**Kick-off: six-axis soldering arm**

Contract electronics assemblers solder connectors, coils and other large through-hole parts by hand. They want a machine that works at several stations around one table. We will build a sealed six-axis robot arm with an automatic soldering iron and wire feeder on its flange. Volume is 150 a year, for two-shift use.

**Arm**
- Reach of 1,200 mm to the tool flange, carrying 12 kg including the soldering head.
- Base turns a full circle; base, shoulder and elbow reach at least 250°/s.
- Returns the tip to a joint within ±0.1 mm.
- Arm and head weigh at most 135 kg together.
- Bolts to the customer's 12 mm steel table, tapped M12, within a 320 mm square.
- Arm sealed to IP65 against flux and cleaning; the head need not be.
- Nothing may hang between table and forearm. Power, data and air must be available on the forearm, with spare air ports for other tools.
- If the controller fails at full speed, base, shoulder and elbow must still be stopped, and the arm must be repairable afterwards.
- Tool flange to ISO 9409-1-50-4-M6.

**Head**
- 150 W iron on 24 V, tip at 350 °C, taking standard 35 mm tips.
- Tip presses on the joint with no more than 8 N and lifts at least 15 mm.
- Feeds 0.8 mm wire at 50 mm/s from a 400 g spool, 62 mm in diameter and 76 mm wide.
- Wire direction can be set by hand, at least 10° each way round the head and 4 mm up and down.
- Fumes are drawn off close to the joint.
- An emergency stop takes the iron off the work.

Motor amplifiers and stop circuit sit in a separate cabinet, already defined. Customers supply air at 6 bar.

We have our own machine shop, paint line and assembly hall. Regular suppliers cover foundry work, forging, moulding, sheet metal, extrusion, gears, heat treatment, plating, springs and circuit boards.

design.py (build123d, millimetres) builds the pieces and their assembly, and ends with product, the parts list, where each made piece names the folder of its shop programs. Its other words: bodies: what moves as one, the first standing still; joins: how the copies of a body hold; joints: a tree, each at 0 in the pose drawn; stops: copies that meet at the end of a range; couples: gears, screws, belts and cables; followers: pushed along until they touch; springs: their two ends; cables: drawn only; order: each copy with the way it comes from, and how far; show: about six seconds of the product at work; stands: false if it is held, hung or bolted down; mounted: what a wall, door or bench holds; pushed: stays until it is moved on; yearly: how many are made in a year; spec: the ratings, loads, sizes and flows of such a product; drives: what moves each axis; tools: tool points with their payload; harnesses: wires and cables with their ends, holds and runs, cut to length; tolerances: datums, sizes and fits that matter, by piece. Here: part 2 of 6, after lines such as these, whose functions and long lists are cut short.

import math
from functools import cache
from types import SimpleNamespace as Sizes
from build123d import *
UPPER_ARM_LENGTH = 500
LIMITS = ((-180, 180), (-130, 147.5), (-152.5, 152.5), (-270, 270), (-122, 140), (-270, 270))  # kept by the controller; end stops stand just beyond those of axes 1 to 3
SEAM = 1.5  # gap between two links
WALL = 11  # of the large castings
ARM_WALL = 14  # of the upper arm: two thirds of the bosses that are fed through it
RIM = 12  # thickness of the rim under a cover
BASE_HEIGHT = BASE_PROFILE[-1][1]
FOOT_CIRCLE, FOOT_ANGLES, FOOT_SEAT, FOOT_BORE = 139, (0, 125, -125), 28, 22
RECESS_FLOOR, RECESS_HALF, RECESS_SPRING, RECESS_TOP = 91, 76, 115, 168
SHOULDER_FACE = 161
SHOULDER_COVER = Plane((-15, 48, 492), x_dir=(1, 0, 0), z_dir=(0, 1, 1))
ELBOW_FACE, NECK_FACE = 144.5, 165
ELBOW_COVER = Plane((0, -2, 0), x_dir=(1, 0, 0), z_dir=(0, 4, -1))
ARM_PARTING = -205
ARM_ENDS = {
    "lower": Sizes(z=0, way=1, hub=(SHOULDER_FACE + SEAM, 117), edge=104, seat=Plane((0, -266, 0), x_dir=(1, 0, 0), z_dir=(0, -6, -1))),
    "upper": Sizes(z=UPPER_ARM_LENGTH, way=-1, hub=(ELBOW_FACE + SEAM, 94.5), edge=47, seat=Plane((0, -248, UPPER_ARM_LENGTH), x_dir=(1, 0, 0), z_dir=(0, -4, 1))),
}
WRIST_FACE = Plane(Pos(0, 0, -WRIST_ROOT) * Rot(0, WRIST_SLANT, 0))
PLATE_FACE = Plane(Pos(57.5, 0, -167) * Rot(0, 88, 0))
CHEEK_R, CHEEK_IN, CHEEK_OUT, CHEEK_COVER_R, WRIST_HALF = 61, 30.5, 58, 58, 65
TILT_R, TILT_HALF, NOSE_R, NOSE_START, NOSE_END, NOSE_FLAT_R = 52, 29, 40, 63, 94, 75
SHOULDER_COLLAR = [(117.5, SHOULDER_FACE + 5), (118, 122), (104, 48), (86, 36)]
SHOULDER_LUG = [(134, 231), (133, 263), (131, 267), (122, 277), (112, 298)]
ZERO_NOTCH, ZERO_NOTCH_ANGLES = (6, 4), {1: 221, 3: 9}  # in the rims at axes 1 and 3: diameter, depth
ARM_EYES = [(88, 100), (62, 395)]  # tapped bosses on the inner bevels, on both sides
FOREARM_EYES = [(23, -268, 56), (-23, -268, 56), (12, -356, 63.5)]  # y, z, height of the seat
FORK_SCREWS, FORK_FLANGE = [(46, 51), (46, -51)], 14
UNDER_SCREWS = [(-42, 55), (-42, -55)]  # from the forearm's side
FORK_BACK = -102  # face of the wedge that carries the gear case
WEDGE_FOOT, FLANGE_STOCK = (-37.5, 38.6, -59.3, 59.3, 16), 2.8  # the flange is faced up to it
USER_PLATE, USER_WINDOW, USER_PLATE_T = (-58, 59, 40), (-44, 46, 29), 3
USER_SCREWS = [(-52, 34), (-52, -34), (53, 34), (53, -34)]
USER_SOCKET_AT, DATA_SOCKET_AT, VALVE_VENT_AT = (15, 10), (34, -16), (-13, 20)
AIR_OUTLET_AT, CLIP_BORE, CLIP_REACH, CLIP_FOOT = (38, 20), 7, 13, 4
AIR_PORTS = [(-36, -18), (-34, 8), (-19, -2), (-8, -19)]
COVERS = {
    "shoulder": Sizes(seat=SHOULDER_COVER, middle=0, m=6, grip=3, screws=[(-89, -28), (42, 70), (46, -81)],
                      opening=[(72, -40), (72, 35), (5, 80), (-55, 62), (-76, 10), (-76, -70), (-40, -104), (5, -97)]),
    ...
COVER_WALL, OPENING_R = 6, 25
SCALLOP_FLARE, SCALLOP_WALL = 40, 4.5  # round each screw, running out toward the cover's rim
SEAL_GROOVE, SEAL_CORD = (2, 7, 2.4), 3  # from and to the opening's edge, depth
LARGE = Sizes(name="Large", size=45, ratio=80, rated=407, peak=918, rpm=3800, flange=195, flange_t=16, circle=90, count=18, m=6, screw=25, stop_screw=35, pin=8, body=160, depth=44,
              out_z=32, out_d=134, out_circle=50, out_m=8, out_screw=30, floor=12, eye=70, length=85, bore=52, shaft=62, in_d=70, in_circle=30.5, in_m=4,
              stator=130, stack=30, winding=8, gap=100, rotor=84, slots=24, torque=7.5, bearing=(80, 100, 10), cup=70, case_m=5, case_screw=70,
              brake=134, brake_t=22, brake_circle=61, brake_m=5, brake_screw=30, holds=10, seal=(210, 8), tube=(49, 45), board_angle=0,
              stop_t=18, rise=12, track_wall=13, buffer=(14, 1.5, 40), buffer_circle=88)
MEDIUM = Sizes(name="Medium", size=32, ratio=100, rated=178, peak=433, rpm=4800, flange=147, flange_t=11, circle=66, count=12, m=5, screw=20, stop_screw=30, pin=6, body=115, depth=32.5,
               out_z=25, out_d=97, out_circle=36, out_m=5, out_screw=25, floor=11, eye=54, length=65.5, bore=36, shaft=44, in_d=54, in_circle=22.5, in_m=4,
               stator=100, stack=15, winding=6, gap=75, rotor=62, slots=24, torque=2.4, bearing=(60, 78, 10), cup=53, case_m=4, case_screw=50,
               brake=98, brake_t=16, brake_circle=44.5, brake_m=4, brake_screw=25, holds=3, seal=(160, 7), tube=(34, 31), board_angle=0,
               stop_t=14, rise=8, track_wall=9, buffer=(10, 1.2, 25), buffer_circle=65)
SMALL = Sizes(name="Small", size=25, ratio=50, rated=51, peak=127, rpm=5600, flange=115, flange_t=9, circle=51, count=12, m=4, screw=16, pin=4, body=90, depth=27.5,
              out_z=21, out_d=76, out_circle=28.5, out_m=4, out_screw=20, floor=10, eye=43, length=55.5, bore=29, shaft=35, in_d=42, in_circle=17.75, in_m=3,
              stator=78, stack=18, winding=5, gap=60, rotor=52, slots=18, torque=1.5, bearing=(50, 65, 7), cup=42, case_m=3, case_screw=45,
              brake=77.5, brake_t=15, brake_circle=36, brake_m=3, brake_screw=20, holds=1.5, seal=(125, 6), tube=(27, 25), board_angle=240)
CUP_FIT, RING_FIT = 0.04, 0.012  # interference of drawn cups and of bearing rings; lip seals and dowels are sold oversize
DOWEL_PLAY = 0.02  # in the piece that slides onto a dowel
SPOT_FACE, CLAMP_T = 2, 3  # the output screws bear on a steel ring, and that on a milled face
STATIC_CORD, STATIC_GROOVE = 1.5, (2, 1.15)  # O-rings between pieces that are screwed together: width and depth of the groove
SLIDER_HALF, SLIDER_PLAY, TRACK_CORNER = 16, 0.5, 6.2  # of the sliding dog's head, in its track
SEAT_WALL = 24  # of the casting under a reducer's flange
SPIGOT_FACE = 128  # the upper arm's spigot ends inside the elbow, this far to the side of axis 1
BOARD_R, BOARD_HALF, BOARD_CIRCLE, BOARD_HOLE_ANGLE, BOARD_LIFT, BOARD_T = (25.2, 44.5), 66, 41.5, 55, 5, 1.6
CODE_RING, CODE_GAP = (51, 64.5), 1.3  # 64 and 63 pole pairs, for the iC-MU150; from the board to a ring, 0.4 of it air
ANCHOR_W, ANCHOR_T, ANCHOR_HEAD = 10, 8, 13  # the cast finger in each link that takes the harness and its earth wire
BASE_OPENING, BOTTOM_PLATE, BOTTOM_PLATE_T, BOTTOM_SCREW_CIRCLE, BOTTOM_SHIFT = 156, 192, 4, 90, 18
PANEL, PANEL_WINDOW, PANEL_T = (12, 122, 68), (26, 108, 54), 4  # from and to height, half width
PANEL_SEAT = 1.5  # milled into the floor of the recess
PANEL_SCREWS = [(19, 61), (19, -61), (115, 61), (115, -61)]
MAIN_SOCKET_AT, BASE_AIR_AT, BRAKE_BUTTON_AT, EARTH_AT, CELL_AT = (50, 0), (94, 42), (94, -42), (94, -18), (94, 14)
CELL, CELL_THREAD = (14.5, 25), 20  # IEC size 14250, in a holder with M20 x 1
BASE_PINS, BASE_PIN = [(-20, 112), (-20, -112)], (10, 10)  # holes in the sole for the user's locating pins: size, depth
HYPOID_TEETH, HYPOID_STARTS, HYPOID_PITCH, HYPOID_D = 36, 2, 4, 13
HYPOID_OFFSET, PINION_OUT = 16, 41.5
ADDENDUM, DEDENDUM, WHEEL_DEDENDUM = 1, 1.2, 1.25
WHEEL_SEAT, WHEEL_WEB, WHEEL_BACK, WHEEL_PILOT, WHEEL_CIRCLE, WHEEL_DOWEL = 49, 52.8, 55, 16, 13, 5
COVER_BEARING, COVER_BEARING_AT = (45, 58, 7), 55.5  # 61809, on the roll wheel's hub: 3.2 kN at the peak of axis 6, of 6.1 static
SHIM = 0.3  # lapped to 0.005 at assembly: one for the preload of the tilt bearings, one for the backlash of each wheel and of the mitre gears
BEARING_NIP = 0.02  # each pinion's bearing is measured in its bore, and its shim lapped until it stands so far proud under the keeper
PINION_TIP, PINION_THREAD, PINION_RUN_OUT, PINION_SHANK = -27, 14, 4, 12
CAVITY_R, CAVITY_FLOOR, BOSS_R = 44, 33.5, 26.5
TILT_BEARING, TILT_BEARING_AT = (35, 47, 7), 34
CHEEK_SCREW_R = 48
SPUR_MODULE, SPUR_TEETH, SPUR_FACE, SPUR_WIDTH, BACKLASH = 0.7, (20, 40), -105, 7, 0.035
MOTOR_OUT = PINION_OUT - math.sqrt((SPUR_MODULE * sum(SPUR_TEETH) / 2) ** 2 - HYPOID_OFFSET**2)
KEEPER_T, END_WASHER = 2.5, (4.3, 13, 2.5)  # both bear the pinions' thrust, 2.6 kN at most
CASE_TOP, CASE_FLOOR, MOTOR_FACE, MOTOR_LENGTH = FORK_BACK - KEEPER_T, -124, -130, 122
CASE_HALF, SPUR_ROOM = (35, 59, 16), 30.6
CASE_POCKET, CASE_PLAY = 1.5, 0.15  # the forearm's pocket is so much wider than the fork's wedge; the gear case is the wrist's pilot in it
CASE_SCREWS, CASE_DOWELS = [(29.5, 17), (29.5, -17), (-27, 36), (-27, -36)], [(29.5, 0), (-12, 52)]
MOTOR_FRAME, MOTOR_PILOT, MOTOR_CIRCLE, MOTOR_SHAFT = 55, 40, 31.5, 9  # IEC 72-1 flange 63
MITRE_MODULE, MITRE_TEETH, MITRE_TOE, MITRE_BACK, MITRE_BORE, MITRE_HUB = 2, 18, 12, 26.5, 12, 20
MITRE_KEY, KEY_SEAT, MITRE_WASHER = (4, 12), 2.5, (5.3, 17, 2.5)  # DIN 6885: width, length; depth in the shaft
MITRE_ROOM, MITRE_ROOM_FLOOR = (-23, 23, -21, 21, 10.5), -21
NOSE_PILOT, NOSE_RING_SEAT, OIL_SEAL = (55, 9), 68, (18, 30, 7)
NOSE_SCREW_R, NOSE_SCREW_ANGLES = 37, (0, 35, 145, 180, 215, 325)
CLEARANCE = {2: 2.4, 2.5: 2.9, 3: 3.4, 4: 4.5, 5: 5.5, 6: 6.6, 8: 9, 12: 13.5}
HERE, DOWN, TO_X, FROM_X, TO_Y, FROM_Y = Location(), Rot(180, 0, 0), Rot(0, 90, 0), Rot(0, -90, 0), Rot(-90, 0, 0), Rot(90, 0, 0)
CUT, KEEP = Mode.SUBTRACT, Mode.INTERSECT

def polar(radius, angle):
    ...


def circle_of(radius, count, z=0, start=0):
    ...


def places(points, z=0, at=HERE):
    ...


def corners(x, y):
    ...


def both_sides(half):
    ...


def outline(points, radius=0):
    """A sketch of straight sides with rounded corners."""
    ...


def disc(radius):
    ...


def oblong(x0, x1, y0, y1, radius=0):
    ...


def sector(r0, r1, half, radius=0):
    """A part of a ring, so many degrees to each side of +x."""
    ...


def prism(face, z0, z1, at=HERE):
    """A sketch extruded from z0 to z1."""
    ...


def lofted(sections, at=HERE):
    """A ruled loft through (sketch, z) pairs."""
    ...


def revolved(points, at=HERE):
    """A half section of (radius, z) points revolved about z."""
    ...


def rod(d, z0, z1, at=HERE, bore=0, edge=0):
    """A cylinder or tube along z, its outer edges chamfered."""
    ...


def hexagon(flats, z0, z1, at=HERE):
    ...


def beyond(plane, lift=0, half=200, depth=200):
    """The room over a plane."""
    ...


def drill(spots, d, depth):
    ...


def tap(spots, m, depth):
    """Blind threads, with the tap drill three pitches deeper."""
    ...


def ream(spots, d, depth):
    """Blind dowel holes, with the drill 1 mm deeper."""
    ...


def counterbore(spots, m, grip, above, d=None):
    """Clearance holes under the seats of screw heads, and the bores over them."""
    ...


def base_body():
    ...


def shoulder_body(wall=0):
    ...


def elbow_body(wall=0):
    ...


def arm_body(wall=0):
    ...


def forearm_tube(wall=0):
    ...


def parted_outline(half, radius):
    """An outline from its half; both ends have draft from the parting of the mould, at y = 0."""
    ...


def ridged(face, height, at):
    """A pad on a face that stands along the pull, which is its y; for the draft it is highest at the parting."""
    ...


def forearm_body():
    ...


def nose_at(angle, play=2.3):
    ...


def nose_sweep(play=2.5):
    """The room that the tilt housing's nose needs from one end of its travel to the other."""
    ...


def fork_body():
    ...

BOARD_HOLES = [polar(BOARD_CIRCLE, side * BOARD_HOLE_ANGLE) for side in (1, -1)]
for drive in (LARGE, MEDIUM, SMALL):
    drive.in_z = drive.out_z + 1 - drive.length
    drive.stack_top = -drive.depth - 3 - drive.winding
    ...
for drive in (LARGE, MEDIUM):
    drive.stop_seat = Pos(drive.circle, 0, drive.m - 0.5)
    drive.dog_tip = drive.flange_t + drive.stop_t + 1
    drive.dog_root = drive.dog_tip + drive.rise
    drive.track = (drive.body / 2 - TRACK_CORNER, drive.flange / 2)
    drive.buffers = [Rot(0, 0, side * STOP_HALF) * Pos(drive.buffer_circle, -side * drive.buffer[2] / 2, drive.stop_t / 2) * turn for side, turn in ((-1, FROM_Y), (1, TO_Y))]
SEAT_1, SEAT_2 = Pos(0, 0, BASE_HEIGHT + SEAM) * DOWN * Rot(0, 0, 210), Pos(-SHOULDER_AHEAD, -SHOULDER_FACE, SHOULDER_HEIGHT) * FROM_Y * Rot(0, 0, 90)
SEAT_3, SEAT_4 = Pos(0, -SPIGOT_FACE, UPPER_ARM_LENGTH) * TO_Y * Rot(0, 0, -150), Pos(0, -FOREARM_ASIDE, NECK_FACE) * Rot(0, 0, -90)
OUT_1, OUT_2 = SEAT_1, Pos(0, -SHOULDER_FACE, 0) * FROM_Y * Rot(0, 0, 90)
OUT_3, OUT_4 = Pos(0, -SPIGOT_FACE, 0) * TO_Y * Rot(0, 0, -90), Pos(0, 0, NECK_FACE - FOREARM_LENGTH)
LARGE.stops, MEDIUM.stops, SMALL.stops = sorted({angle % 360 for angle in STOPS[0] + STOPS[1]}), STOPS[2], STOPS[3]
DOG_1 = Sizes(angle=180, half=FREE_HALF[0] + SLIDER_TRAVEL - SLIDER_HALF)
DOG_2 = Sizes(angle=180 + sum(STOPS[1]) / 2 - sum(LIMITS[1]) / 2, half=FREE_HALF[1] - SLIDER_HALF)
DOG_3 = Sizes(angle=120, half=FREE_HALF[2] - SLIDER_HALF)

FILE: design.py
def make_brake(d):
    """Coil, springs, armature and counter plate."""
    with BuildPart() as brake:
        add(rod(d.brake, d.brake_z, d.back, bore=d.tail + 2, edge=0.5))
        add([rod(2 * d.brake_circle - d.brake_m - 3, d.back - 6.1, d.back - 2.9), rod(d.bearing[0] + 2, d.back - 9, d.back), rod(d.bearing[1] + 1, d.back - 1, d.back)], mode=CUT)
        add(prism(oblong(-5.3, 20, -8, 8), 0, d.brake_t, d.socket), mode=CUT)
        drill(d.brake_screws, CLEARANCE[d.brake_m], d.brake_t)
        if d.on_brake:
            drill(d.standoffs, 2.5, 7)
            drill([d.post], 4, 7)
    return brake.part


def make_brake_disc(d):
    journal = d.bearing[0] / 2
    with BuildPart() as friction_disc:
        with BuildSketch(Plane.XY.offset(d.back - 6)):
            Circle(journal + 0.05)
            Rectangle(2 * journal - 2.9, 3 * journal, mode=KEEP)
        bore = extrude(amount=3, mode=Mode.PRIVATE)
        add(rod(2 * d.brake_circle - d.brake_m - 4, d.back - 6, d.back - 3))
        add(bore, mode=CUT)
    return friction_disc.part


def make_encoder_ring(d):
    """On the rotor, under the board: commutation and the fine position."""
    with BuildPart() as ring:
        add([rod(max(CODE_RING[1], d.tail), d.brake_z - BOARD_LIFT + CODE_GAP, d.end), rod(d.cup - 0.04, d.end, d.end + 4)])
        add(rod(min(CODE_RING[0], d.cup - 4), d.tube_end, d.back), mode=CUT)
    return ring.part


def make_joint_ring(d):
    """On the cable tube, over the board: the joint's own angle. On axes 1 and 4, which pass a full turn, the board also counts its poles, without power on the backup cell."""
    face = d.brake_z - BOARD_LIFT - BOARD_T - CODE_GAP
    with BuildPart() as ring:
        add([rod(CODE_RING[1], face - 2, face, bore=d.tube[0]), rod(d.tube[0] + 5, d.tube_end, face, bore=d.tube[0])])
    return ring.part


@cache
def make_motor_socket():
    """Micro-Fit 2 x 3: three phases, earth and the brake."""
    with BuildPart() as socket:
        add(prism(oblong(-4.8, 4.8, -6.2, 6.2, 1), 0, 16))
        add(prism(oblong(-3.6, 3.6, -5.1, 5.1), 9.5, 16), mode=CUT)
    return socket.part


@cache
def make_encoder_board():
    with BuildPart() as board:
        add(prism(sector(*BOARD_R, BOARD_HALF), 0, BOARD_T))
        drill(places(BOARD_HOLES, BOARD_T), 2.7, BOARD_T)
    return board.part


BRACKET_T, BRACKET_BEND, TONGUE_AT, TONGUE_WIDTH, TONGUE_HEIGHT = 2, 1, 41, 6, 13
BRACKET_FINGER = [(-6, -6), (8, -6), (12, 3), (TONGUE_AT + 3, 3), (TONGUE_AT + 3, 9), (-2, 13.5), (-6, 9)]


@cache
def make_cable_bracket():
    """A finger behind the drive of axis 3; the harness is tied to its tongue."""
    t, bend = BRACKET_T, BRACKET_BEND
    with BuildPart() as bracket:
        add(prism(outline(BRACKET_FINGER), 0, t))
        with BuildSketch(Plane.YZ.offset(TONGUE_AT)) as tongue:
            add(outline([(3, 0), (3, t), (bend - t, t), (bend - t, TONGUE_HEIGHT), (bend - 2 * t, TONGUE_HEIGHT), (bend - 2 * t, 0)]))
            for radius, height in ((2 * t, 0), (t, t)):
                fillet([v for v in tongue.vertices() if math.dist((v.X, v.Y), (bend - radius, height)) < 0.01], radius)
        extrude(amount=TONGUE_WIDTH / 2, both=True)
        drill([Pos(0, 0, t)], CLEARANCE[4], t)
    return bracket.part


# ---------------------------------------------------------------- castings and their covers

STOCK = 3  # left on cast faces that are machined
EDGE_BREAK = 0.4  # round the faced rims of the castings


def drive_seat(d, at):
    """Bore, threads, dowel hole and O-ring groove for a reducer."""
    r, (width, depth) = d.body / 2 + 0.015, STATIC_GROOVE
    add(revolved([(0, 0), (r + 0.8, 0), (r, -0.8), (r, -SEAT_WALL - 8), (0, -SEAT_WALL - 8)], at), mode=CUT)
    add(rod(d.o_ring + 2 * width, -depth, 1, at, d.o_ring), mode=CUT)
    tap([at * hole for hole in d.flange_holes], d.m, d.screw - d.grip + 2)
    ream([at * d.flange_pin], d.pin + DOWEL_PLAY, d.pin + 0.5)


def skirt_steps(d, mouth):
    """What is bored in a skirt: (name, diameter, z of its floor)."""
    steps = [("mouth", d.seal[0] + 2, SEAM)] if mouth < SEAM else []
    steps += [("seat of the seal", d.seal[0], SEAM + d.seal[1]), ("room for the flange", d.room, d.roof)]
    return [*steps, ("pilot of the output", d.out_d + 0.03, d.out_z), ("eye", d.eye, d.top + 1)]


def dog_track(d, dog):
    """The channel that is milled round the skirt from one face of the dog to the other."""
    return sector(*d.track, 180 - dog.half, TRACK_CORNER).moved(Rot(0, 0, dog.angle + 180))


def skirt_floor(d, at, radius):
    """What the core leaves for the floor on a reducer's output, and for the thicker ring over the track."""
    floor, ring, hub = d.top + SPOT_FACE, d.dog_root + d.track_wall, d.clamp_d / 2 + 3
    return revolved([(0, -10), (radius + 5, -10), (radius + 3, ring - 3), (radius, ring), (hub + 3, ring), (hub, floor), (0, floor)], at)


def output_seat(d, at, dog=None, mouth=SEAM):
    """The skirt that goes over a reducer, and the floor that is pinned and screwed to its output."""
    points, z = [(0, mouth)], mouth
    for name, across, floor in skirt_steps(d, mouth):
        lead = 0 if name.startswith("room") else 0.5
        points += [(across / 2 + lead, z)] * bool(lead) + [(across / 2, z + lead), (across / 2, floor)]
        z = floor
    add([revolved([*points, (0, z)], at), rod(d.clamp_d + 1, d.top, d.top + SPOT_FACE + 1, at)], mode=CUT)
    if dog:
        add([rod(d.room, d.roof, d.dog_tip, at, 2 * d.track[0]), prism(dog_track(d, dog), d.dog_tip, d.dog_root, at)], mode=CUT)
    drill([at * screw for screw in d.out_screws], CLEARANCE[d.out_m], d.floor)
    ream([at * d.out_pin * DOWN], d.pin_seat, d.pin)  # the pin is pressed in here, on the bench, and slides into the reducer, whose bearing takes no blow


def widened(face, out):
    return Face(face.outer_wire().offset_2d(out)) if out else face


def opening(name, out=0):
    return widened(outline(COVERS[name].opening, OPENING_R), out)


def window(sizes, radius, out=0):
    start, end, half = sizes
    return oblong(start - out, end + out, -half - out, half + out, radius + out)


def seal_groove(hole, at):
    """Round an opening."""
    inner, outer, depth = SEAL_GROOVE
    add(prism(Face(widened(hole, outer).outer_wire(), [widened(hole, inner).outer_wire()]), -depth, 1, at), mode=CUT)


def cord_seal(hole, out=SEAL_GROOVE[0]):
    """A square cord, squeezed by a fifth."""
    with BuildPart() as seal:
        add(prism(widened(hole, out + SEAL_CORD), 0, SEAL_CORD))
        add(prism(widened(hole, out), 0, SEAL_CORD), mode=CUT)
    return seal.part


def cover_seat(name):
    cover = COVERS[name]
    seal_groove(opening(name), cover.seat.location)
    tap(places(cover.screws, 0, cover.seat.location), cover.m, 11)


def under_cover(name):
    """What the core leaves for the rim and the screw bosses."""
    cover = COVERS[name]
    return [beyond(cover.seat, -RIM, 150), *(revolved([(0, -19), (7, -19), (10, -RIM + 1), (0, -RIM + 1)], at) for at in places(cover.screws, 0, cover.seat.location))]


def mouth(name, reach=2):
    return prism(opening(name), -RIM - 11, reach, COVERS[name].seat.location)


def over_seat(name, lift=0, more=0, lean=0):
    """The room that a cover takes from its link, in the seat's frame; its edge leans by so much a millimetre."""
    end = ARM_ENDS.get(name)
    return lofted([(oblong(-150, 150, *(sorted((-150 * end.way, (end.edge + more + lean * (z - lift)) * end.way)) if end else (-150, 150))), z) for z in (lift, 90)])


def scallops(name, wall=0):
    cover, r = COVERS[name], 1.4 * COVERS[name].m + wall
    return [lofted([(disc(r), cover.grip + 1.6), (disc(r + SCALLOP_FLARE + 2).moved(Pos(Vector(x, y - cover.middle).normalized() * SCALLOP_FLARE)), cover.grip + 50)], Pos(x, y, -wall))
            for x, y in cover.screws]


def cover_hollow(name, inside):
    return inside.moved(COVERS[name].seat.location.inverse()) & (lofted([(opening(name, 1), -6), (opening(name, -6), 64)]) - scallops(name, SCALLOP_WALL))


def cover_outside(name, outside):
    """Built on its seat, z = 0, with a scallop for each screw."""
    with BuildPart() as dome:
        add(outside.moved(COVERS[name].seat.location.inverse()))
        add(over_seat(name, more=-0.5, lean=-0.025), mode=KEEP)
        for scallop in scallops(name):
            add(scallop, mode=CUT)
    return dome.part


def domed_cover(name, outside, inside):
    cover = COVERS[name]
    with BuildPart() as dome:
        add(cover_outside(name, outside))
        add(cover_hollow(name, inside), mode=CUT)
        counterbore(places(cover.screws, cover.grip), cover.m, cover.grip, 2)
    return dome.part


def make_shoulder_cover():
    return domed_cover("shoulder", shoulder_body(), shoulder_body(COVER_WALL))


def make_elbow_cover():
    return domed_cover("elbow", elbow_body(), elbow_body(COVER_WALL))


def make_lower_arm_cover():
    return domed_cover("lower", arm_body(), arm_body(COVER_WALL))


def make_upper_arm_cover():
    return domed_cover("upper", arm_body(), arm_body(COVER_WALL))


def make_shoulder_cover_seal():
    return cord_seal(opening("shoulder"))


def make_elbow_cover_seal():
    return cord_seal(opening("elbow"))


def make_lower_arm_cover_seal():
    return cord_seal(opening("lower"))


def make_upper_arm_cover_seal():
    return cord_seal(opening("upper"))


PANEL_AT = FROM_X * Pos(0, 0, RECESS_FLOOR - PANEL_SEAT)
FLOOR_BOLTS = [Pos(*polar(FOOT_CIRCLE, a), FOOT_SEAT) for a in FOOT_ANGLES]
BOTTOM_AT = Pos(BOTTOM_SHIFT, 0, 3.5)
BOTTOM_SCREWS = [BOTTOM_AT * at * DOWN for at in circle_of(BOTTOM_SCREW_CIRCLE, 6, start=30)]
ANCHORS = {  # the seat of the earth screw, and the finger's length
    "base": (Pos(-31, 0, 15) * DOWN * Rot(0, 0, 180), 37),
    **{name: (COVERS[name].seat.location * Pos(x, y, ANCHOR_T - RIM) * Rot(0, 0, 90), 52) for name, x, y in (("shoulder", -35, 22), ("lower", -68, -4), ("elbow", -56, 6))},
    "forearm": (PLATE_FACE.location * Pos(27, -2, -7), 32),
}


def anchor(name):
    """What the core leaves for the finger; its x points at its root."""
    at, length = ANCHORS[name]
    return [rod(ANCHOR_HEAD, -ANCHOR_T, SPOT_FACE, at), prism(oblong(0, length, -ANCHOR_W / 2, ANCHOR_W / 2), -ANCHOR_T, SPOT_FACE, at)]


def earth_point(name):
    """A bare spot face and a thread in the finger's head."""
    at = ANCHORS[name][0]
    add([rod(ANCHOR_HEAD + 1, 0, SPOT_FACE, at), rod(4, -ANCHOR_T, 0, at)], mode=CUT)


def base_room():
    with BuildPart() as room:
        add(revolved([(0, 22), (104, 22), (110, 28), (106, 195), (0, 195)]))
        add(skirt_floor(LARGE, OUT_1, 200), mode=CUT)
        add(prism(oblong(-150, WALL - RECESS_FLOOR, -150, 150), 0, BASE_HEIGHT), mode=CUT)
        add([revolved([(0, -16), (6, -16), (8, 0), (0, 0)], at) for at in places(PANEL_SCREWS, 0, PANEL_AT)], mode=CUT)
        add(rod(BASE_OPENING, -1, 23, Pos(BOTTOM_SHIFT, 0)))
        add(prism(window(PANEL_WINDOW, 10), -WALL, PANEL_SEAT + 1, PANEL_AT))
        add(anchor("base"), mode=CUT)
    return room.part


def make_base():
    with BuildPart() as base:
        add(base_body())
        add(base_room(), mode=CUT)
        output_seat(LARGE, OUT_1, DOG_1)
        counterbore(FLOOR_BOLTS, 12, FOOT_SEAT, 60, FOOT_BORE)
        add(rod(BOTTOM_PLATE + 1, -10, BOTTOM_PLATE_T, BOTTOM_AT), mode=CUT)
        tap([at * Pos(0, 0, -BOTTOM_PLATE_T) for at in BOTTOM_SCREWS], 5, 9.5)
        seal_groove(disc(BASE_OPENING / 2), BOTTOM_AT * Pos(0, 0, BOTTOM_PLATE_T) * DOWN)
        add(prism(window(PANEL, 7, 1), 0, 5, PANEL_AT), mode=CUT)
        seal_groove(window(PANEL_WINDOW, 10), PANEL_AT)
        tap(places(PANEL_SCREWS, 0, PANEL_AT), 5, 9.5)
        ream([at * DOWN for at in places(BASE_PINS)], *BASE_PIN)
        earth_point("base")
    return base.part


def make_bottom_plate():
    with BuildPart() as plate:
        add(rod(BOTTOM_PLATE, 0, BOTTOM_PLATE_T))
        drill(circle_of(BOTTOM_SCREW_CIRCLE, 6, BOTTOM_PLATE_T, 30), CLEARANCE[5], BOTTOM_PLATE_T)
    return plate.part


MAIN_SOCKET_HOLES = corners(16, 51.5)  # of a size 16 B bulkhead housing
MAIN_SOCKET_SCREWS = [(MAIN_SOCKET_AT[0] + x, MAIN_SOCKET_AT[1] + y) for x, y in MAIN_SOCKET_HOLES]


def make_connector_plate():
    with BuildPart() as plate:
        add(prism(window(PANEL, 7), 0, PANEL_T))
        add(prism(oblong(-17.5, 17.5, -43, 43, 3), 0, PANEL_T, Pos(*MAIN_SOCKET_AT)), mode=CUT)  # cut-out of a size 16 B housing
        drill(places(PANEL_SCREWS, PANEL_T), CLEARANCE[5], PANEL_T)
        drill(places([*MAIN_SOCKET_SCREWS, EARTH_AT], PANEL_T), 4, PANEL_T)
        drill(places([BASE_AIR_AT], PANEL_T), 10, PANEL_T)
        drill(places([BRAKE_BUTTON_AT], PANEL_T), 12, PANEL_T)
        drill(places([CELL_AT], PANEL_T), CELL_THREAD, PANEL_T)
    return plate.part


def make_connector_plate_seal():
    return cord_seal(window(PANEL_WINDOW, 10))


# The main socket's frame holds three insulators, each (from y, to y, contacts), and has the terminals for earth wires and screens at its ends
MAIN_MODULES = {
    "power": (-29.4, 0, [(6.2 * i, 6.6 * j - 24.6) for j in range(4) for i in range(-2, 3)]),  # 20 contacts, 500 V 16 A
    "control": (0, 14.7, [(4.8 * i - 2.4 * (j != 1), 4.2 * j + 3.15) for j in range(3) for i in range(-2, 3 + (j != 1))]),  # 17 contacts, 160 V 10 A
    "signal": (14.7, 29.4, [(3 * i, 3 * j + 17.55) for i in range(-4, 5) for j in range(4)]),  # 36 contacts, 32 V 4 A
}
MAIN_TERMINALS = {"earth": [(4.4 * i, -y) for y in (33, 38) for i in range(-3, 4)], "screen": [(4.4 * i, 35) for i in range(-3, 4)]}


def make_main_socket():
    """The levers of the cable's hood lock on four pegs."""
    with BuildPart() as socket:
        add([prism(oblong(-21.5, 21.5, -56.5, 56.5, 4), 0, 4), prism(oblong(-21.5, 21.5, -46.5, 46.5, 5), 4, 29), prism(oblong(-17, 17, -42, 42, 3), -6, 0)])
        add([rod(6, -27, 27, Pos(0, y, 18) * TO_X, edge=0.6) for y in (30, -30)])
        add(prism(oblong(-18, 18, -43, 43, 3), 10, 29), mode=CUT)
        for start, stop, contacts in MAIN_MODULES.values():
            add(prism(oblong(-15.5, 15.5, start + 0.4, stop - 0.4, 1), 10, 24))
            drill(places(contacts, 24), 1.6, 8)
        drill(places(MAIN_SOCKET_HOLES, 4), CLEARANCE[4], 4)
    return socket.part


def make_brake_button():
    with BuildPart() as button:
        add([rod(12, -12, 0), hexagon(15, 0, 2.5), rod(9, 2.5, 6, edge=0.6)])
        add([prism(oblong(-1.2, 1.2, y - 0.2, y + 0.2), -16, -12) for y in (-2.5, 2.5)])
    return button.part


CELL_FLOOR, CELL_TAGS = -13, -20


def make_cell_holder():
    with BuildPart() as holder:
        add([rod(CELL_THREAD, -8, 9), rod(18, CELL_FLOOR - 3, -8), hexagon(24, 0, 3)])
        add([prism(oblong(-1.5, 1.5, y - 0.2, y + 0.2), CELL_TAGS, CELL_FLOOR - 3) for y in (-2.5, 2.5)])
        add(rod(CELL[0] + 0.3, CELL_FLOOR, 9), mode=CUT)
    return holder.part


def make_cell_cap():
    top = CELL_FLOOR + CELL[1]
    with BuildPart() as cap:
        add(rod(24, 3, top + 3, edge=1))
        add([rod(CELL_THREAD, 3, 9.5), rod(CELL[0] + 0.3, 9, top)], mode=CUT)
        fluted(24, 3, top + 3, 12)
    return cap.part


@cache
def make_air_port(capped=True):
    """Bulkhead union M10 x 1 for 4 mm tube."""
    with BuildPart() as port:
        add([rod(10, -9, 0), hexagon(13, 0, 4), rod(10, 4, 7), hexagon(12, 7, 16), rod(11, 16, 17.5, edge=0.5)])
        drill([Pos(0, 0, -9) * DOWN], 2.5, 20 if capped else 27)
    return port.part


CLIP_EYE = Pos(CLIP_REACH, 0, CLIP_BORE / 2 + 4) * TO_Y


@cache
def make_cable_clip():
    with BuildPart() as clip:
        add([rod(12, 0, CLIP_FOOT), prism(oblong(0, CLIP_REACH, -5, 5), 1.6, CLIP_FOOT), rod(CLIP_BORE + 3, -5, 5, CLIP_EYE)])
        add([rod(CLIP_BORE, -6, 6, CLIP_EYE), rod(CLEARANCE[4], 0, CLIP_FOOT)], mode=CUT)
    return clip.part


ZERO_NOTCHES = {1: Pos(*polar(118.5, ZERO_NOTCH_ANGLES[1]), BASE_HEIGHT + SEAM) * DOWN,
                3: Pos(0, -ELBOW_FACE - SEAM, UPPER_ARM_LENGTH) * Rot(0, ZERO_NOTCH_ANGLES[3], 0) * Pos(-95.5, 0) * TO_Y}


def shoulder_outside(stock=0):
    with BuildPart() as outside:
        add(revolved([(100, SHOULDER_LUG[0][1]), *SHOULDER_LUG, (100, SHOULDER_LUG[-1][1])]))
        add(prism(outline(both_sides([(-90, 68), (-140, 30)])), 200, 320), mode=KEEP)
        add(shoulder_body())
        add(revolved([(0, SHOULDER_COLLAR[0][1]), *SHOULDER_COLLAR, (0, SHOULDER_COLLAR[-1][1])], SEAT_2 * Pos(0, 0, -SHOULDER_FACE) * Rot(0, 0, 160)))
        add([beyond(SHOULDER_COVER, stock), rod(400, stock, 50, SEAT_1), rod(300, stock, 50, SEAT_2)], mode=CUT)
    return outside.part


def shoulder_room():
    with BuildPart() as room:
        add(shoulder_body(WALL))
        add([*(rod(300, -SEAT_WALL, 50, at) for at in (SEAT_1, SEAT_2)), *under_cover("shoulder")], mode=CUT)
        add([mouth("shoulder"), *(rod(LARGE.body - 2 * STOCK, -SEAT_WALL - 1, 2, at) for at in (SEAT_1, SEAT_2))])
        add(anchor("shoulder"), mode=CUT)
    return room.part


def make_shoulder():
    with BuildPart() as shoulder:
        add(shoulder_outside())
        add(shoulder_room(), mode=CUT)
        drive_seat(LARGE, SEAT_1)
        drive_seat(LARGE, SEAT_2)
        cover_seat("shoulder")
        earth_point("shoulder")
        drill([ZERO_NOTCHES[1]], *ZERO_NOTCH)
    return shoulder.part


ARM_EYE_SEATS = [Pos(side * x, y, z) * TO_Y for (x, z), y in zip(ARM_EYES, (-176, -160)) for side in (1, -1)]
SPIGOT_R = MEDIUM.seal[0] / 2 - 1  # a narrow gap shields the seal, which runs on the reducer's steel flange


def arm_outside(stock=0):
    with BuildPart() as outside:
        add(arm_body())
        for name, end in ARM_ENDS.items():
            face, r = end.hub
            add(revolved([(0, face - stock), (r, face - stock), (r + 1.2, -ARM_PARTING - 0.5), (r - 8, 6 - ARM_PARTING), (0, 6 - ARM_PARTING)], Pos(0, 0, end.z) * FROM_Y * Rot(0, 0, 90 * end.way)))
            add(over_seat(name, stock, -1.7 * stock, 0.1 * stock).moved(end.seat.location), mode=CUT)
        add(revolved([(0, stock), (SPIGOT_R + stock, stock), (SPIGOT_R + 1.3 * stock, SPIGOT_FACE - ELBOW_FACE - 3), (0, SPIGOT_FACE - ELBOW_FACE - 3)], SEAT_3))
        add([revolved([(0, 0), (8, 0), (12, -14), (0, -14)], at) for at in ARM_EYE_SEATS])
    return outside.part


def arm_room():
    with BuildPart() as room:
        add(arm_body(ARM_WALL))
        add(revolved([(0, -SEAT_WALL - 2), (74, -SEAT_WALL - 2), (80, -SEAT_WALL - 8), (76, SPIGOT_FACE + ARM_PARTING - 1), (0, SPIGOT_FACE + ARM_PARTING - 1)], SEAT_3))
        add(skirt_floor(LARGE, OUT_2, 109), mode=CUT)
        add([revolved([(0, 0), (13, 0), (9, -24), (0, -24)], at) for at in ARM_EYE_SEATS], mode=CUT)
        for name, end in ARM_ENDS.items():
            add([over_seat(name, -RIM, WALL).moved(end.seat.location), *under_cover(name)[1:]], mode=CUT)
            add(mouth(name))
        add(rod(MEDIUM.body - 2 * STOCK, -SEAT_WALL - 3, 2, SEAT_3))
        add(anchor("lower"), mode=CUT)
    return room.part


def make_upper_arm():
    with BuildPart() as arm:
        add(arm_outside())
        add(arm_room(), mode=CUT)
        output_seat(LARGE, OUT_2, DOG_2)
        drive_seat(MEDIUM, SEAT_3)
        for name in ARM_ENDS:
            cover_seat(name)
        tap(ARM_EYE_SEATS, 6, 12)
        earth_point("lower")
        drill([ZERO_NOTCHES[3]], *ZERO_NOTCH)
    return arm.part


def elbow_outside(stock=0):
    with BuildPart() as outside:
        add(elbow_body())
        add([beyond(ELBOW_COVER, stock, 110), rod(300, ELBOW_FACE + stock, 200, FROM_Y), rod(200, stock, 50, SEAT_4)], mode=CUT)
    return outside.part


def elbow_room():
    with BuildPart() as room:
        add(elbow_body(WALL - 1))
        add([rod(200, -60, MEDIUM.top - 14, OUT_3), rod(176, -60, MEDIUM.top + SPOT_FACE, OUT_3), skirt_floor(MEDIUM, OUT_3, 78)], mode=CUT)
        add([rod(200, -SEAT_WALL + 4, 50, SEAT_4), beyond(ELBOW_COVER, -RIM, 88), *under_cover("elbow")[1:]], mode=CUT)
        add([mouth("elbow"), rod(SMALL.body - 2 * STOCK, -SEAT_WALL, 2, SEAT_4)])
        add(anchor("elbow"), mode=CUT)
    return room.part


def make_elbow():
    with BuildPart() as elbow:
        add(elbow_outside())
        add(elbow_room(), mode=CUT)
        output_seat(MEDIUM, OUT_3, DOG_3, SPIGOT_FACE - ELBOW_FACE)
        drive_seat(SMALL, SEAT_4)
        cover_seat("elbow")
        earth_point("elbow")
    return elbow.part


FOREARM_EYE_SEATS = [Pos(x, y, z) * TO_X for y, z, x in FOREARM_EYES]
FORK_SCREW_SEATS = places(FORK_SCREWS, FORK_FLANGE, WRIST_FACE.location) + [at * DOWN for at in places(UNDER_SCREWS, -FORK_FLANGE, WRIST_FACE.location)]
FOREARM_CLIP = Pos(4, 65, -122) * TO_Y * Rot(0, 0, -40)
LEAD_IN = (0.9, 1.6, FORK_BACK)  # of the forearm's mouth, for the wrist's O-ring: width, length, start


def case_outline(out=0):
    x, y, r = CASE_HALF
    return oblong(-x - out, x + out, -y - out, y + out, r + out)


def forearm_outside(stock=0):
    with BuildPart() as outside:
        add(forearm_body())
        add([beyond(WRIST_FACE, stock), rod(200, -50, SEAM - stock, OUT_4)], mode=CUT)
    return outside.part


def forearm_room(stock=0):
    with BuildPart() as room:
        add(forearm_tube(6))
        add([rod(200, -50, SMALL.top + SPOT_FACE, OUT_4), rod(200, MOTOR_FACE, 0)], mode=CUT)
        add([revolved([(0, 0), (10, 0), (7, -18), (0, -18)], at) for at in FOREARM_EYE_SEATS], mode=CUT)
        add(prism(case_outline(CASE_POCKET - stock), MOTOR_FACE - 8, -50))
        add(prism(oblong(-30, 30, -57.5, 57.5, 8), MOTOR_FACE - MOTOR_LENGTH - 4, MOTOR_FACE))
        add(prism(window(USER_WINDOW, 8), -24, 8, PLATE_FACE.location))
        add(nose_at(LIMITS[4][1]))
        add(anchor("forearm"), mode=CUT)
    return room.part


def make_forearm():
    with BuildPart() as forearm:
        add(forearm_outside())
        add(forearm_room(), mode=CUT)
        output_seat(SMALL, OUT_4)
        add([beyond(PLATE_FACE, half=110), rod(16, 0, 10, FOREARM_CLIP)], mode=CUT)
        drill([FOREARM_CLIP], 4, 6)
        seal_groove(window(USER_WINDOW, 8), PLATE_FACE.location)
        tap(places(USER_SCREWS, 0, PLATE_FACE.location), 4, 7)
        tap(places(FORK_SCREWS, 0, WRIST_FACE.location), 6, 12.6)
        counterbore(FORK_SCREW_SEATS[2:], 6, FORK_FLANGE, 50, 12)
        add([rod(12, 0, 10, at) for at in FOREARM_EYE_SEATS], mode=CUT)
        tap(FOREARM_EYE_SEATS, 5, 10)
        width, length, start = LEAD_IN
        add(lofted([(case_outline(CASE_POCKET + out), z) for out, z in ((0, start - length), (width, start), (width, -50))]), mode=CUT)
        earth_point("forearm")
    return forearm.part


USER_SOCKET_SCREWS = [(USER_SOCKET_AT[0] + x, USER_SOCKET_AT[1] + y) for x, y in corners(9.9, 9.9)]


def make_user_plate():
    with BuildPart() as plate:
        add(prism(window(USER_PLATE, 5), 0, USER_PLATE_T))
        for points, d in ((USER_SCREWS, CLEARANCE[4]), ([USER_SOCKET_AT], 20), (USER_SOCKET_SCREWS, 2.5), ([DATA_SOCKET_AT], 12), ([VALVE_VENT_AT, AIR_OUTLET_AT, *AIR_PORTS], 10)):
            drill(places(points, USER_PLATE_T), d, USER_PLATE_T)
    return plate.part


def make_user_plate_seal():
    return cord_seal(window(USER_WINDOW, 8))


def make_user_socket():
    """M23, on a square flange."""
    with BuildPart() as socket:
        add([prism(oblong(-12.8, 12.8, -12.8, 12.8, 2.5), 0, 2.5), rod(19.6, -5, 0), rod(22, 2.5, 9), rod(23, 9, 20)])
        drill([Pos(0, 0, 20)], 18, 8)
        drill(places(corners(9.9, 9.9), 2.5), 2.7, 2.5)
    return socket.part


PLUG_HEIGHT, PLUG_REACH = 68, 42


def make_user_plug():
    with BuildPart() as plug:
        add(revolved([(11.5, 10), (13, 10), (13.5, 11), (13.5, 29), (12, 30), (12, 33), (13, 34), (13, 42), (11.5, 43), (11.5, 47), (12.5, 48), (12.5, 56), (0, 56), (0, 20), (11.5, 20)]))
        add([prism(oblong(13, 15, -0.5, 0.5), 12, 28, Rot(0, 0, 20 * k)) for k in range(18)], mode=CUT)
        add(prism(outline([(-12.5, 54), (14, 54), (14, 79), (-4, 79), (-12.5, 72)], 2), -11.5, 11.5, FROM_Y))
    return plug.part


def make_user_plug_gland():
    with BuildPart() as gland:
        add(revolved([(0, 14), (10.5, 14), (10.5, 36), (7, PLUG_REACH), (0, PLUG_REACH)], Pos(0, 0, PLUG_HEIGHT) * TO_X))
        add(hexagon(20, 24, 33, Pos(0, 0, PLUG_HEIGHT) * TO_X))
    return gland.part


def make_data_socket():
    with BuildPart() as socket:
        add([rod(12, -8, 14), hexagon(15, 0, 4)])
        drill([Pos(0, 0, 14)], 9, 6)
    return socket.part


def make_data_cap():
    with BuildPart() as cap:
        add(rod(15, 9, 18, edge=1.2))
        add(rod(11.7, 9, 14), mode=CUT)
    return cap.part


def make_breather():
    with BuildPart() as breather:
        add([rod(10, -6, 0), hexagon(13, 0, 4), rod(10, 4, 14), rod(17, 14, 22, edge=2)])
        drill([Pos(0, 0, -6) * DOWN], 5, 22)
    return breather.part


# ---------------------------------------------------------------- wrist

# The tilt side lies at -y, the roll side at +y; hand 1 and -1 are their mirrored gears.
SIDES = {1: FROM_Y, -1: TO_Y}
PINION_AT = {hand: Pos(HYPOID_OFFSET, -hand * PINION_OUT) for hand in SIDES}
MOTOR_AT = {hand: Pos(0, -hand * MOTOR_OUT, MOTOR_FACE) for hand in SIDES}
CHEEK_SCREWS = [Pos(0, y, WRIST_HALF - 3.2) for y in (CHEEK_SCREW_R, -CHEEK_SCREW_R)]
NOSE_SCREWS = [Pos(*polar(NOSE_SCREW_R, a), NOSE_END - 3.2) for a in NOSE_SCREW_ANGLES]
MOTOR_SCREWS = [at * screw * DOWN for at in MOTOR_AT.values() for screw in circle_of(MOTOR_CIRCLE, 4, -6, 45)]
TRUNNION_SCREWS = circle_of(WHEEL_CIRCLE, 8, 41, 22.5)

CASE_SCREW_SEATS = [at * DOWN for at in places(CASE_SCREWS, MOTOR_FACE + 10)]
PINION_BEARING, NEEDLE, NEEDLE_AT, ROLL_NEEDLE_AT = (8, 22, 11), (12, 16, 10), -56, 29.5
SPACER_FLANGE, NEEDLE_WAY = 1.5, 16.5  # the cup slides freely up to its seat
PINION_SHIM_AT = FORK_BACK + PINION_BEARING[2] + SPACER_FLANGE
FORK_OIL_PLUGS = [Pos(3 - CHEEK_R, hand * PINION_OUT, -6) * FROM_X for hand in SIDES]  # axis 4 turns them up to fill and down to drain
COVER_SPIGOT, COVER_SEAL_AT, COVER_INSIDE, COVER_FLOOR = 53.3, 55.5, 56, 63
TRUNNION_END, TRUNNION_PILOT = 44, {1: 19, -1: MITRE_HUB + 1}  # both trunnions go on with flange sealant
DOWEL_SLIP = 4.03  # the gear case slides onto its dowels
BOND_GAP = 0.03  # play of a hub that goes on with retaining compound
KEY_AT = MITRE_TOE + 0.5


def fork_outside():
    x, y, r = CASE_HALF
    with BuildPart() as outside:
        add(prism(parted_outline([(x - 0.8, y), (0.8 - x, y)], r), FORK_BACK, -68))
        add([fork_body(), ridged(oblong(*WEDGE_FOOT), -FLANGE_STOCK, WRIST_FACE.location)])
    return outside.part


def fork_gap():
    """The room between the cheeks, in which the tilt housing swings."""
    return rod(2 * NOSE_FLAT_R + 4, -CHEEK_IN, CHEEK_IN, FROM_Y * Rot(0, 0, 90)) + nose_sweep()


def make_fork():
    race, width = TILT_BEARING[1] - RING_FIT, TILT_BEARING[2]
    with BuildPart() as fork:
        add(fork_outside())
        add(fork_gap(), mode=CUT)
        for hand, side in SIDES.items():
            top = TILT_BEARING_AT + width
            add(revolved([(0, CHEEK_IN - 1), (21.5, CHEEK_IN - 1), (21.5, TILT_BEARING_AT), (race / 2, TILT_BEARING_AT), (race / 2, top - 0.5), (race / 2 + 0.5, top), (BOSS_R, top),
                          (BOSS_R, CAVITY_FLOOR), (CAVITY_R, CAVITY_FLOOR), (CAVITY_R, CHEEK_OUT - 1), (CAVITY_R + 0.6, CHEEK_OUT),
                          (CHEEK_COVER_R + 1.5, CHEEK_OUT), (CHEEK_COVER_R + 1.5, 80), (0, 80)], side), mode=CUT)
            tap([side * Pos(at.position.X, at.position.Y, CHEEK_OUT) for at in CHEEK_SCREWS], 3, 8)
            bores = (NEEDLE[1] - CUP_FIT, -35), (PINION_BEARING[1], PINION_SHIM_AT + SHIM - BEARING_NIP)
            add([rod(d, FORK_BACK, z, PINION_AT[hand]) for d, z in bores], mode=CUT)
            add(revolved([(0, FORK_BACK), (NEEDLE_WAY / 2, FORK_BACK), (NEEDLE_WAY / 2, NEEDLE_AT - 1), (0, NEEDLE_AT + 2)], PINION_AT[hand]), mode=CUT)
        drill(FORK_OIL_PLUGS, 6, 17)
        add([rod(12, 0, 5, at) for at in FORK_OIL_PLUGS], mode=CUT)
        counterbore(FORK_SCREW_SEATS[:2], 6, FORK_FLANGE, 50, 12)
        tap([at * DOWN for at in places(UNDER_SCREWS, 0, WRIST_FACE.location)], 6, 12)
        tap([at * DOWN for at in places(CASE_SCREWS, FORK_BACK)], 4, 8)
        ream([at * DOWN for at in places(CASE_DOWELS, FORK_BACK)], 4, 5)
    return fork.part


def grooved(r, z):
    """The points of an O-ring groove in a spigot, upward."""
    width, depth = STATIC_GROOVE
    return [(r, z - width / 2), (r - depth, z - width / 2), (r - depth, z + width / 2), (r, z + width / 2)]


@cache
def make_cheek_cover():
    """The roll wheel's bearing floats in it, and takes no thrust."""
    seat, r = COVER_BEARING[1] / 2 + 0.01, CAVITY_R - 0.02
    with BuildPart() as cover:
        add(revolved([(0, WRIST_HALF), (CHEEK_COVER_R - 1.5, WRIST_HALF), (CHEEK_COVER_R, WRIST_HALF - 1.5), (CHEEK_COVER_R, CHEEK_OUT), (r, CHEEK_OUT), *grooved(r, COVER_SEAL_AT)[::-1],
                      (r, COVER_SPIGOT + 0.4), (r - 0.4, COVER_SPIGOT), (41, COVER_SPIGOT), (41, COVER_INSIDE), (seat + 0.4, COVER_INSIDE), (seat, COVER_INSIDE + 0.4),
                      (seat, COVER_FLOOR), (0, COVER_FLOOR)]))
        counterbore(CHEEK_SCREWS, 3, 4, 4)
    return cover.part


def make_tilt_housing():
    with BuildPart() as housing:
        with BuildSketch(Plane.XZ) as side:
            Circle(TILT_R)
            add(oblong(-NOSE_R, NOSE_R, 0, NOSE_START))
            fillet([v for v in side.vertices() if 20 < v.Y < NOSE_START - 1], 25)
        extrude(amount=TILT_HALF, both=True)
        add(prism(oblong(*MITRE_ROOM), MITRE_ROOM_FLOOR, NOSE_START), mode=CUT)
        r, floor = NOSE_PILOT[0] / 2, NOSE_START - NOSE_PILOT[1] - 0.5
        add(revolved([(0, floor), (r, floor), (r, NOSE_START - 0.9), (r + 0.5, NOSE_START), (0, NOSE_START)]), mode=CUT)
        tap([Pos(0, 0, NOSE_START - at.position.Z) * at for at in NOSE_SCREWS], 3, 9)
        for hand, holes, m in ((1, circle_of(WHEEL_CIRCLE + 0.5, 6, TILT_HALF), 4), (-1, circle_of(WHEEL_CIRCLE, 8, TILT_HALF, 22.5), 3)):
            drill([SIDES[hand] * Pos(0, 0, TILT_HALF)], TRUNNION_PILOT[hand], 12)
            drill([SIDES[hand] * at for at in holes], m, 12)
        drill([SIDES[1] * Pos(0, 0, TILT_HALF - WHEEL_WEB) * at for at in WHEEL_DOWELS], WHEEL_DOWEL, 12)
        drill(OIL_PLUGS, 6, TILT_R - 20)
        add([rod(12, 0, 5, OIL_PLUGS[0]), prism(oblong(-11, 11, -7, 7, 6.5), 0, 5, OIL_PLUGS[1])], mode=CUT)
    return housing.part


OIL_PLUGS = [Pos(TILT_R - 1, 0) * TO_X, Rot(0, 40, 0) * Pos(TILT_R - 2.5, 0) * TO_X]  # for the level, and to fill
WHEEL_SCREWS = circle_of(WHEEL_CIRCLE + 0.5, 6, WHEEL_WEB)
WHEEL_DOWELS = circle_of(WHEEL_CIRCLE + 0.5, 2, WHEEL_WEB, 30)  # they carry the torque: 2.2 kN each at the peak of axis 5


def make_oil_plug():
    with BuildPart() as plug:
        add([rod(6, -8, 0), rod(10, 0, 2, edge=0.4)])
        add(hexagon(3, -1.5, 2), mode=CUT)
    return plug.part


def trunnion_skin(hand, end, foot=TILT_HALF):
    r, top, pilot = TILT_BEARING[0] / 2, TILT_BEARING_AT + TILT_BEARING[2], TRUNNION_PILOT[hand] / 2 - 0.01
    return [(pilot - 0.4, TILT_HALF - 1.5), (pilot, TILT_HALF - 1.1), (pilot, foot), (r - 0.5, foot), (r, foot + 0.5), (r, top), (r + 1.8, top), (r + 1.8, end)]


def make_tilt_trunnion():
    with BuildPart() as trunnion:
        pilot = WHEEL_PILOT / 2 - 0.01
        add(revolved([(0, TILT_HALF - 1.5), *trunnion_skin(1, WHEEL_SEAT, TILT_HALF + SHIM), (pilot, WHEEL_SEAT), (pilot, WHEEL_SEAT + 2.5), (pilot - 0.5, WHEEL_SEAT + 3), (0, WHEEL_SEAT + 3)]))
        drill(WHEEL_SCREWS, CLEARANCE[4], 30)
        drill(WHEEL_DOWELS, WHEEL_DOWEL, 30)
    return trunnion.part


@cache
def make_shim():
    with BuildPart() as shim:
        add(rod(34.6, 0, SHIM, bore=19.3))
        drill(circle_of(WHEEL_CIRCLE + 0.5, 6, SHIM), CLEARANCE[4], SHIM)
        drill([Pos(0, 0, SHIM - WHEEL_WEB) * at for at in WHEEL_DOWELS], WHEEL_DOWEL + 0.3, SHIM)
    return shim.part


@cache
def make_end_washer():
    bore, d, thickness = END_WASHER
    with BuildPart() as washer:
        add(rod(d, 0, thickness, bore=bore))
    return washer.part


@cache
def make_mitre_washer():
    bore, d, thickness = MITRE_WASHER
    with BuildPart() as washer:
        add(rod(d, 0, thickness, bore=bore))
    return washer.part


def make_roll_trunnion():
    """Its inner end takes the outward thrust of both gears on the roll shaft, 1.3 kN at most."""
    seat, lip = (NEEDLE[1] - CUP_FIT) / 2, NEEDLE[0] / 2 + 0.25
    with BuildPart() as trunnion:
        add(revolved([(lip, TILT_HALF - 1.5), *trunnion_skin(-1, TRUNNION_END), (8.4, TRUNNION_END), (seat, TRUNNION_END - 0.4), (seat, ROLL_NEEDLE_AT), (lip, ROLL_NEEDLE_AT)]))
        counterbore(TRUNNION_SCREWS, 3, 12, 4)
    return trunnion.part


def flat_on(d, z0, z1, depth=1):
    """Cuts a driving flat into a shaft, on its +x side."""
    add(prism(oblong(d / 2 - depth, d, -d, d), z0, z1), mode=CUT)


def keyway():
    """For a mitre gear; open at the shaft's end, where the key slides in."""
    (width, length), floor = MITRE_KEY, MITRE_BORE / 2 - KEY_SEAT
    add([prism(oblong(floor, MITRE_BORE, -width / 2, width / 2), 0, KEY_AT + length), rod(width, floor, MITRE_BORE, Pos(0, 0, KEY_AT + length) * TO_X)], mode=CUT)


@cache
def make_mitre_key():
    (width, length), floor = MITRE_KEY, MITRE_BORE / 2 - KEY_SEAT
    with BuildPart() as key:
        add(prism(oblong(floor, floor + width, -width / 2, width / 2, 0.2), KEY_AT, KEY_AT + length))
    return key.part


def make_roll_shaft():
    pilot, r = WHEEL_PILOT / 2 - 0.01, MITRE_BORE / 2 - 0.01
    with BuildPart() as shaft:
        add(revolved([(0, MITRE_TOE), (r - 0.4, MITRE_TOE), (r, MITRE_TOE + 0.5), (r, TRUNNION_END + 0.6), (18, TRUNNION_END + 0.6), (18, WHEEL_SEAT), (pilot, WHEEL_SEAT),
                      (pilot, WHEEL_BACK - 0.5), (pilot - 0.5, WHEEL_BACK), (0, WHEEL_BACK)]))
        drill(WHEEL_SCREWS, 4, 10)
        drill(WHEEL_DOWELS, WHEEL_DOWEL, 10)
        tap([Pos(0, 0, MITRE_TOE) * DOWN], 5, 11)
        keyway()
    return shaft.part


@cache
def make_mitre_gear():
    """Straight teeth that run to the apex at the origin; the bore has a keyway, and is bonded to its shaft."""
    pitch = MITRE_MODULE * MITRE_TEETH / 2
    cone = pitch * math.sqrt(2)

    def on_back_cone(height, angle=0, scale=1):
        return Vector(*polar((pitch + height / math.sqrt(2)) * scale, angle), (pitch - height / math.sqrt(2)) * scale)

    def half_gap(height):
        pressure = math.acos(min(cone * math.cos(math.radians(20)) / (cone + height), 1))
        return 90 / MITRE_TEETH + 0.03 + math.degrees(involute(pressure) - involute(math.radians(20))) * math.sqrt(2)

    heights = [MITRE_MODULE * k for k in (-1.2, -0.7, -0.35, 0, 0.35, 0.7, 1.1)]
    toe = 0.72
    rim = [on_back_cone(MITRE_MODULE * k, scale=s) for k, s in ((-1.4, toe), (0.95, toe), (0.95, 1), (-1.5, 1))]
    with BuildPart() as gear:
        add(revolved([(0, MITRE_TOE), (9, MITRE_TOE), (10, rim[0].Z), *((p.X, p.Z) for p in rim), (MITRE_HUB / 2, rim[-1].Z), (MITRE_HUB / 2, MITRE_BACK), (0, MITRE_BACK)]))
        rays = [on_back_cone(h, side * half_gap(h)) for side in (1, -1) for h in heights[::side]]
        gap = Solid.make_loft([Wire.make_polygon([p * (2 * pitch * s / (p.X + p.Z)) for p in rays]) for s in (toe - 0.1, 1.1)], ruled=True)
        add([gap.moved(Rot(0, 0, 360 * k / MITRE_TEETH)) for k in range(MITRE_TEETH)], mode=CUT)
        half = MITRE_KEY[0] / 2
        add([rod(MITRE_BORE + 0.01, 0, MITRE_BACK), prism(oblong(0, MITRE_BORE / 2 + 1.8, -half, half), 0, MITRE_BACK)], mode=CUT)
    return gear.part


def involute(angle):
    return math.tan(angle) - angle


def spur_outline(teeth):
    """Involute teeth of 20 degrees, one of them on +x."""
    pitch = SPUR_MODULE * teeth / 2
    base, root, tip = pitch * math.cos(math.radians(20)), pitch - 1.25 * SPUR_MODULE, pitch + SPUR_MODULE
    radii = [max(base, root), (max(base, root) + tip) / 2, tip]
    half = [math.degrees((math.pi * SPUR_MODULE / 2 - BACKLASH) / (2 * pitch) + involute(math.radians(20)) - involute(math.acos(base / r))) for r in radii]
    edges = []
    for k in range(teeth):
        at = 360 * k / teeth
        for side in (1, -1):
            edges.append(Edge.make_three_point_arc(*(polar(r, at + side * a) for r, a in zip(radii, half))))
            if base > root:
                edges.append(Edge.make_line(polar(root, at + side * half[0]), polar(base, at + side * half[0])))
        edges += [Edge.make_line(polar(tip, at - half[2]), polar(tip, at + half[2])), Edge.make_line(polar(root, at + half[0]), polar(root, at + 360 / teeth - half[0]))]
    return Face(Wire(edges))


SPUR_HUB_END = SPUR_FACE - SPUR_WIDTH - 6
SPUR_SET_SCREW = Pos(0, 0, SPUR_HUB_END + 2.8) * TO_X


@cache
def make_spur_wheel():
    with BuildPart() as wheel:
        add([prism(spur_outline(SPUR_TEETH[1]), SPUR_FACE - SPUR_WIDTH, SPUR_FACE), rod(17, SPUR_HUB_END, SPUR_FACE), rod(12, SPUR_FACE, FORK_BACK)])
        add([rod(8 + BOND_GAP, SPUR_HUB_END, FORK_BACK), rod(3, 0, 9, SPUR_SET_SCREW)], mode=CUT)
    return wheel.part


PINION_HUB = (MOTOR_FACE + 3, MOTOR_FACE + 8.5)
PINION_SET_SCREW = Pos(0, 0, sum(PINION_HUB) / 2) * TO_X


@cache
def make_motor_pinion():
    """Its set screw bears on the flat of the motor's shaft; the neck lets the hob run out."""
    with BuildPart() as pinion:
        add([prism(spur_outline(SPUR_TEETH[0]), SPUR_FACE - SPUR_WIDTH - 0.5, SPUR_FACE), rod(12, PINION_HUB[0], SPUR_FACE - 1), rod(17, *PINION_HUB)])
        add([rod(MOTOR_SHAFT + BOND_GAP, PINION_HUB[0], SPUR_FACE), rod(3, 0, 9, PINION_SET_SCREW)], mode=CUT)
    return pinion.part


def pinion_crest():
    tip = HYPOID_D / 2 + ADDENDUM
    return [(0, PINION_TIP), (tip - 1, PINION_TIP), (tip, PINION_TIP - 1), (tip, PINION_TIP - PINION_THREAD)]
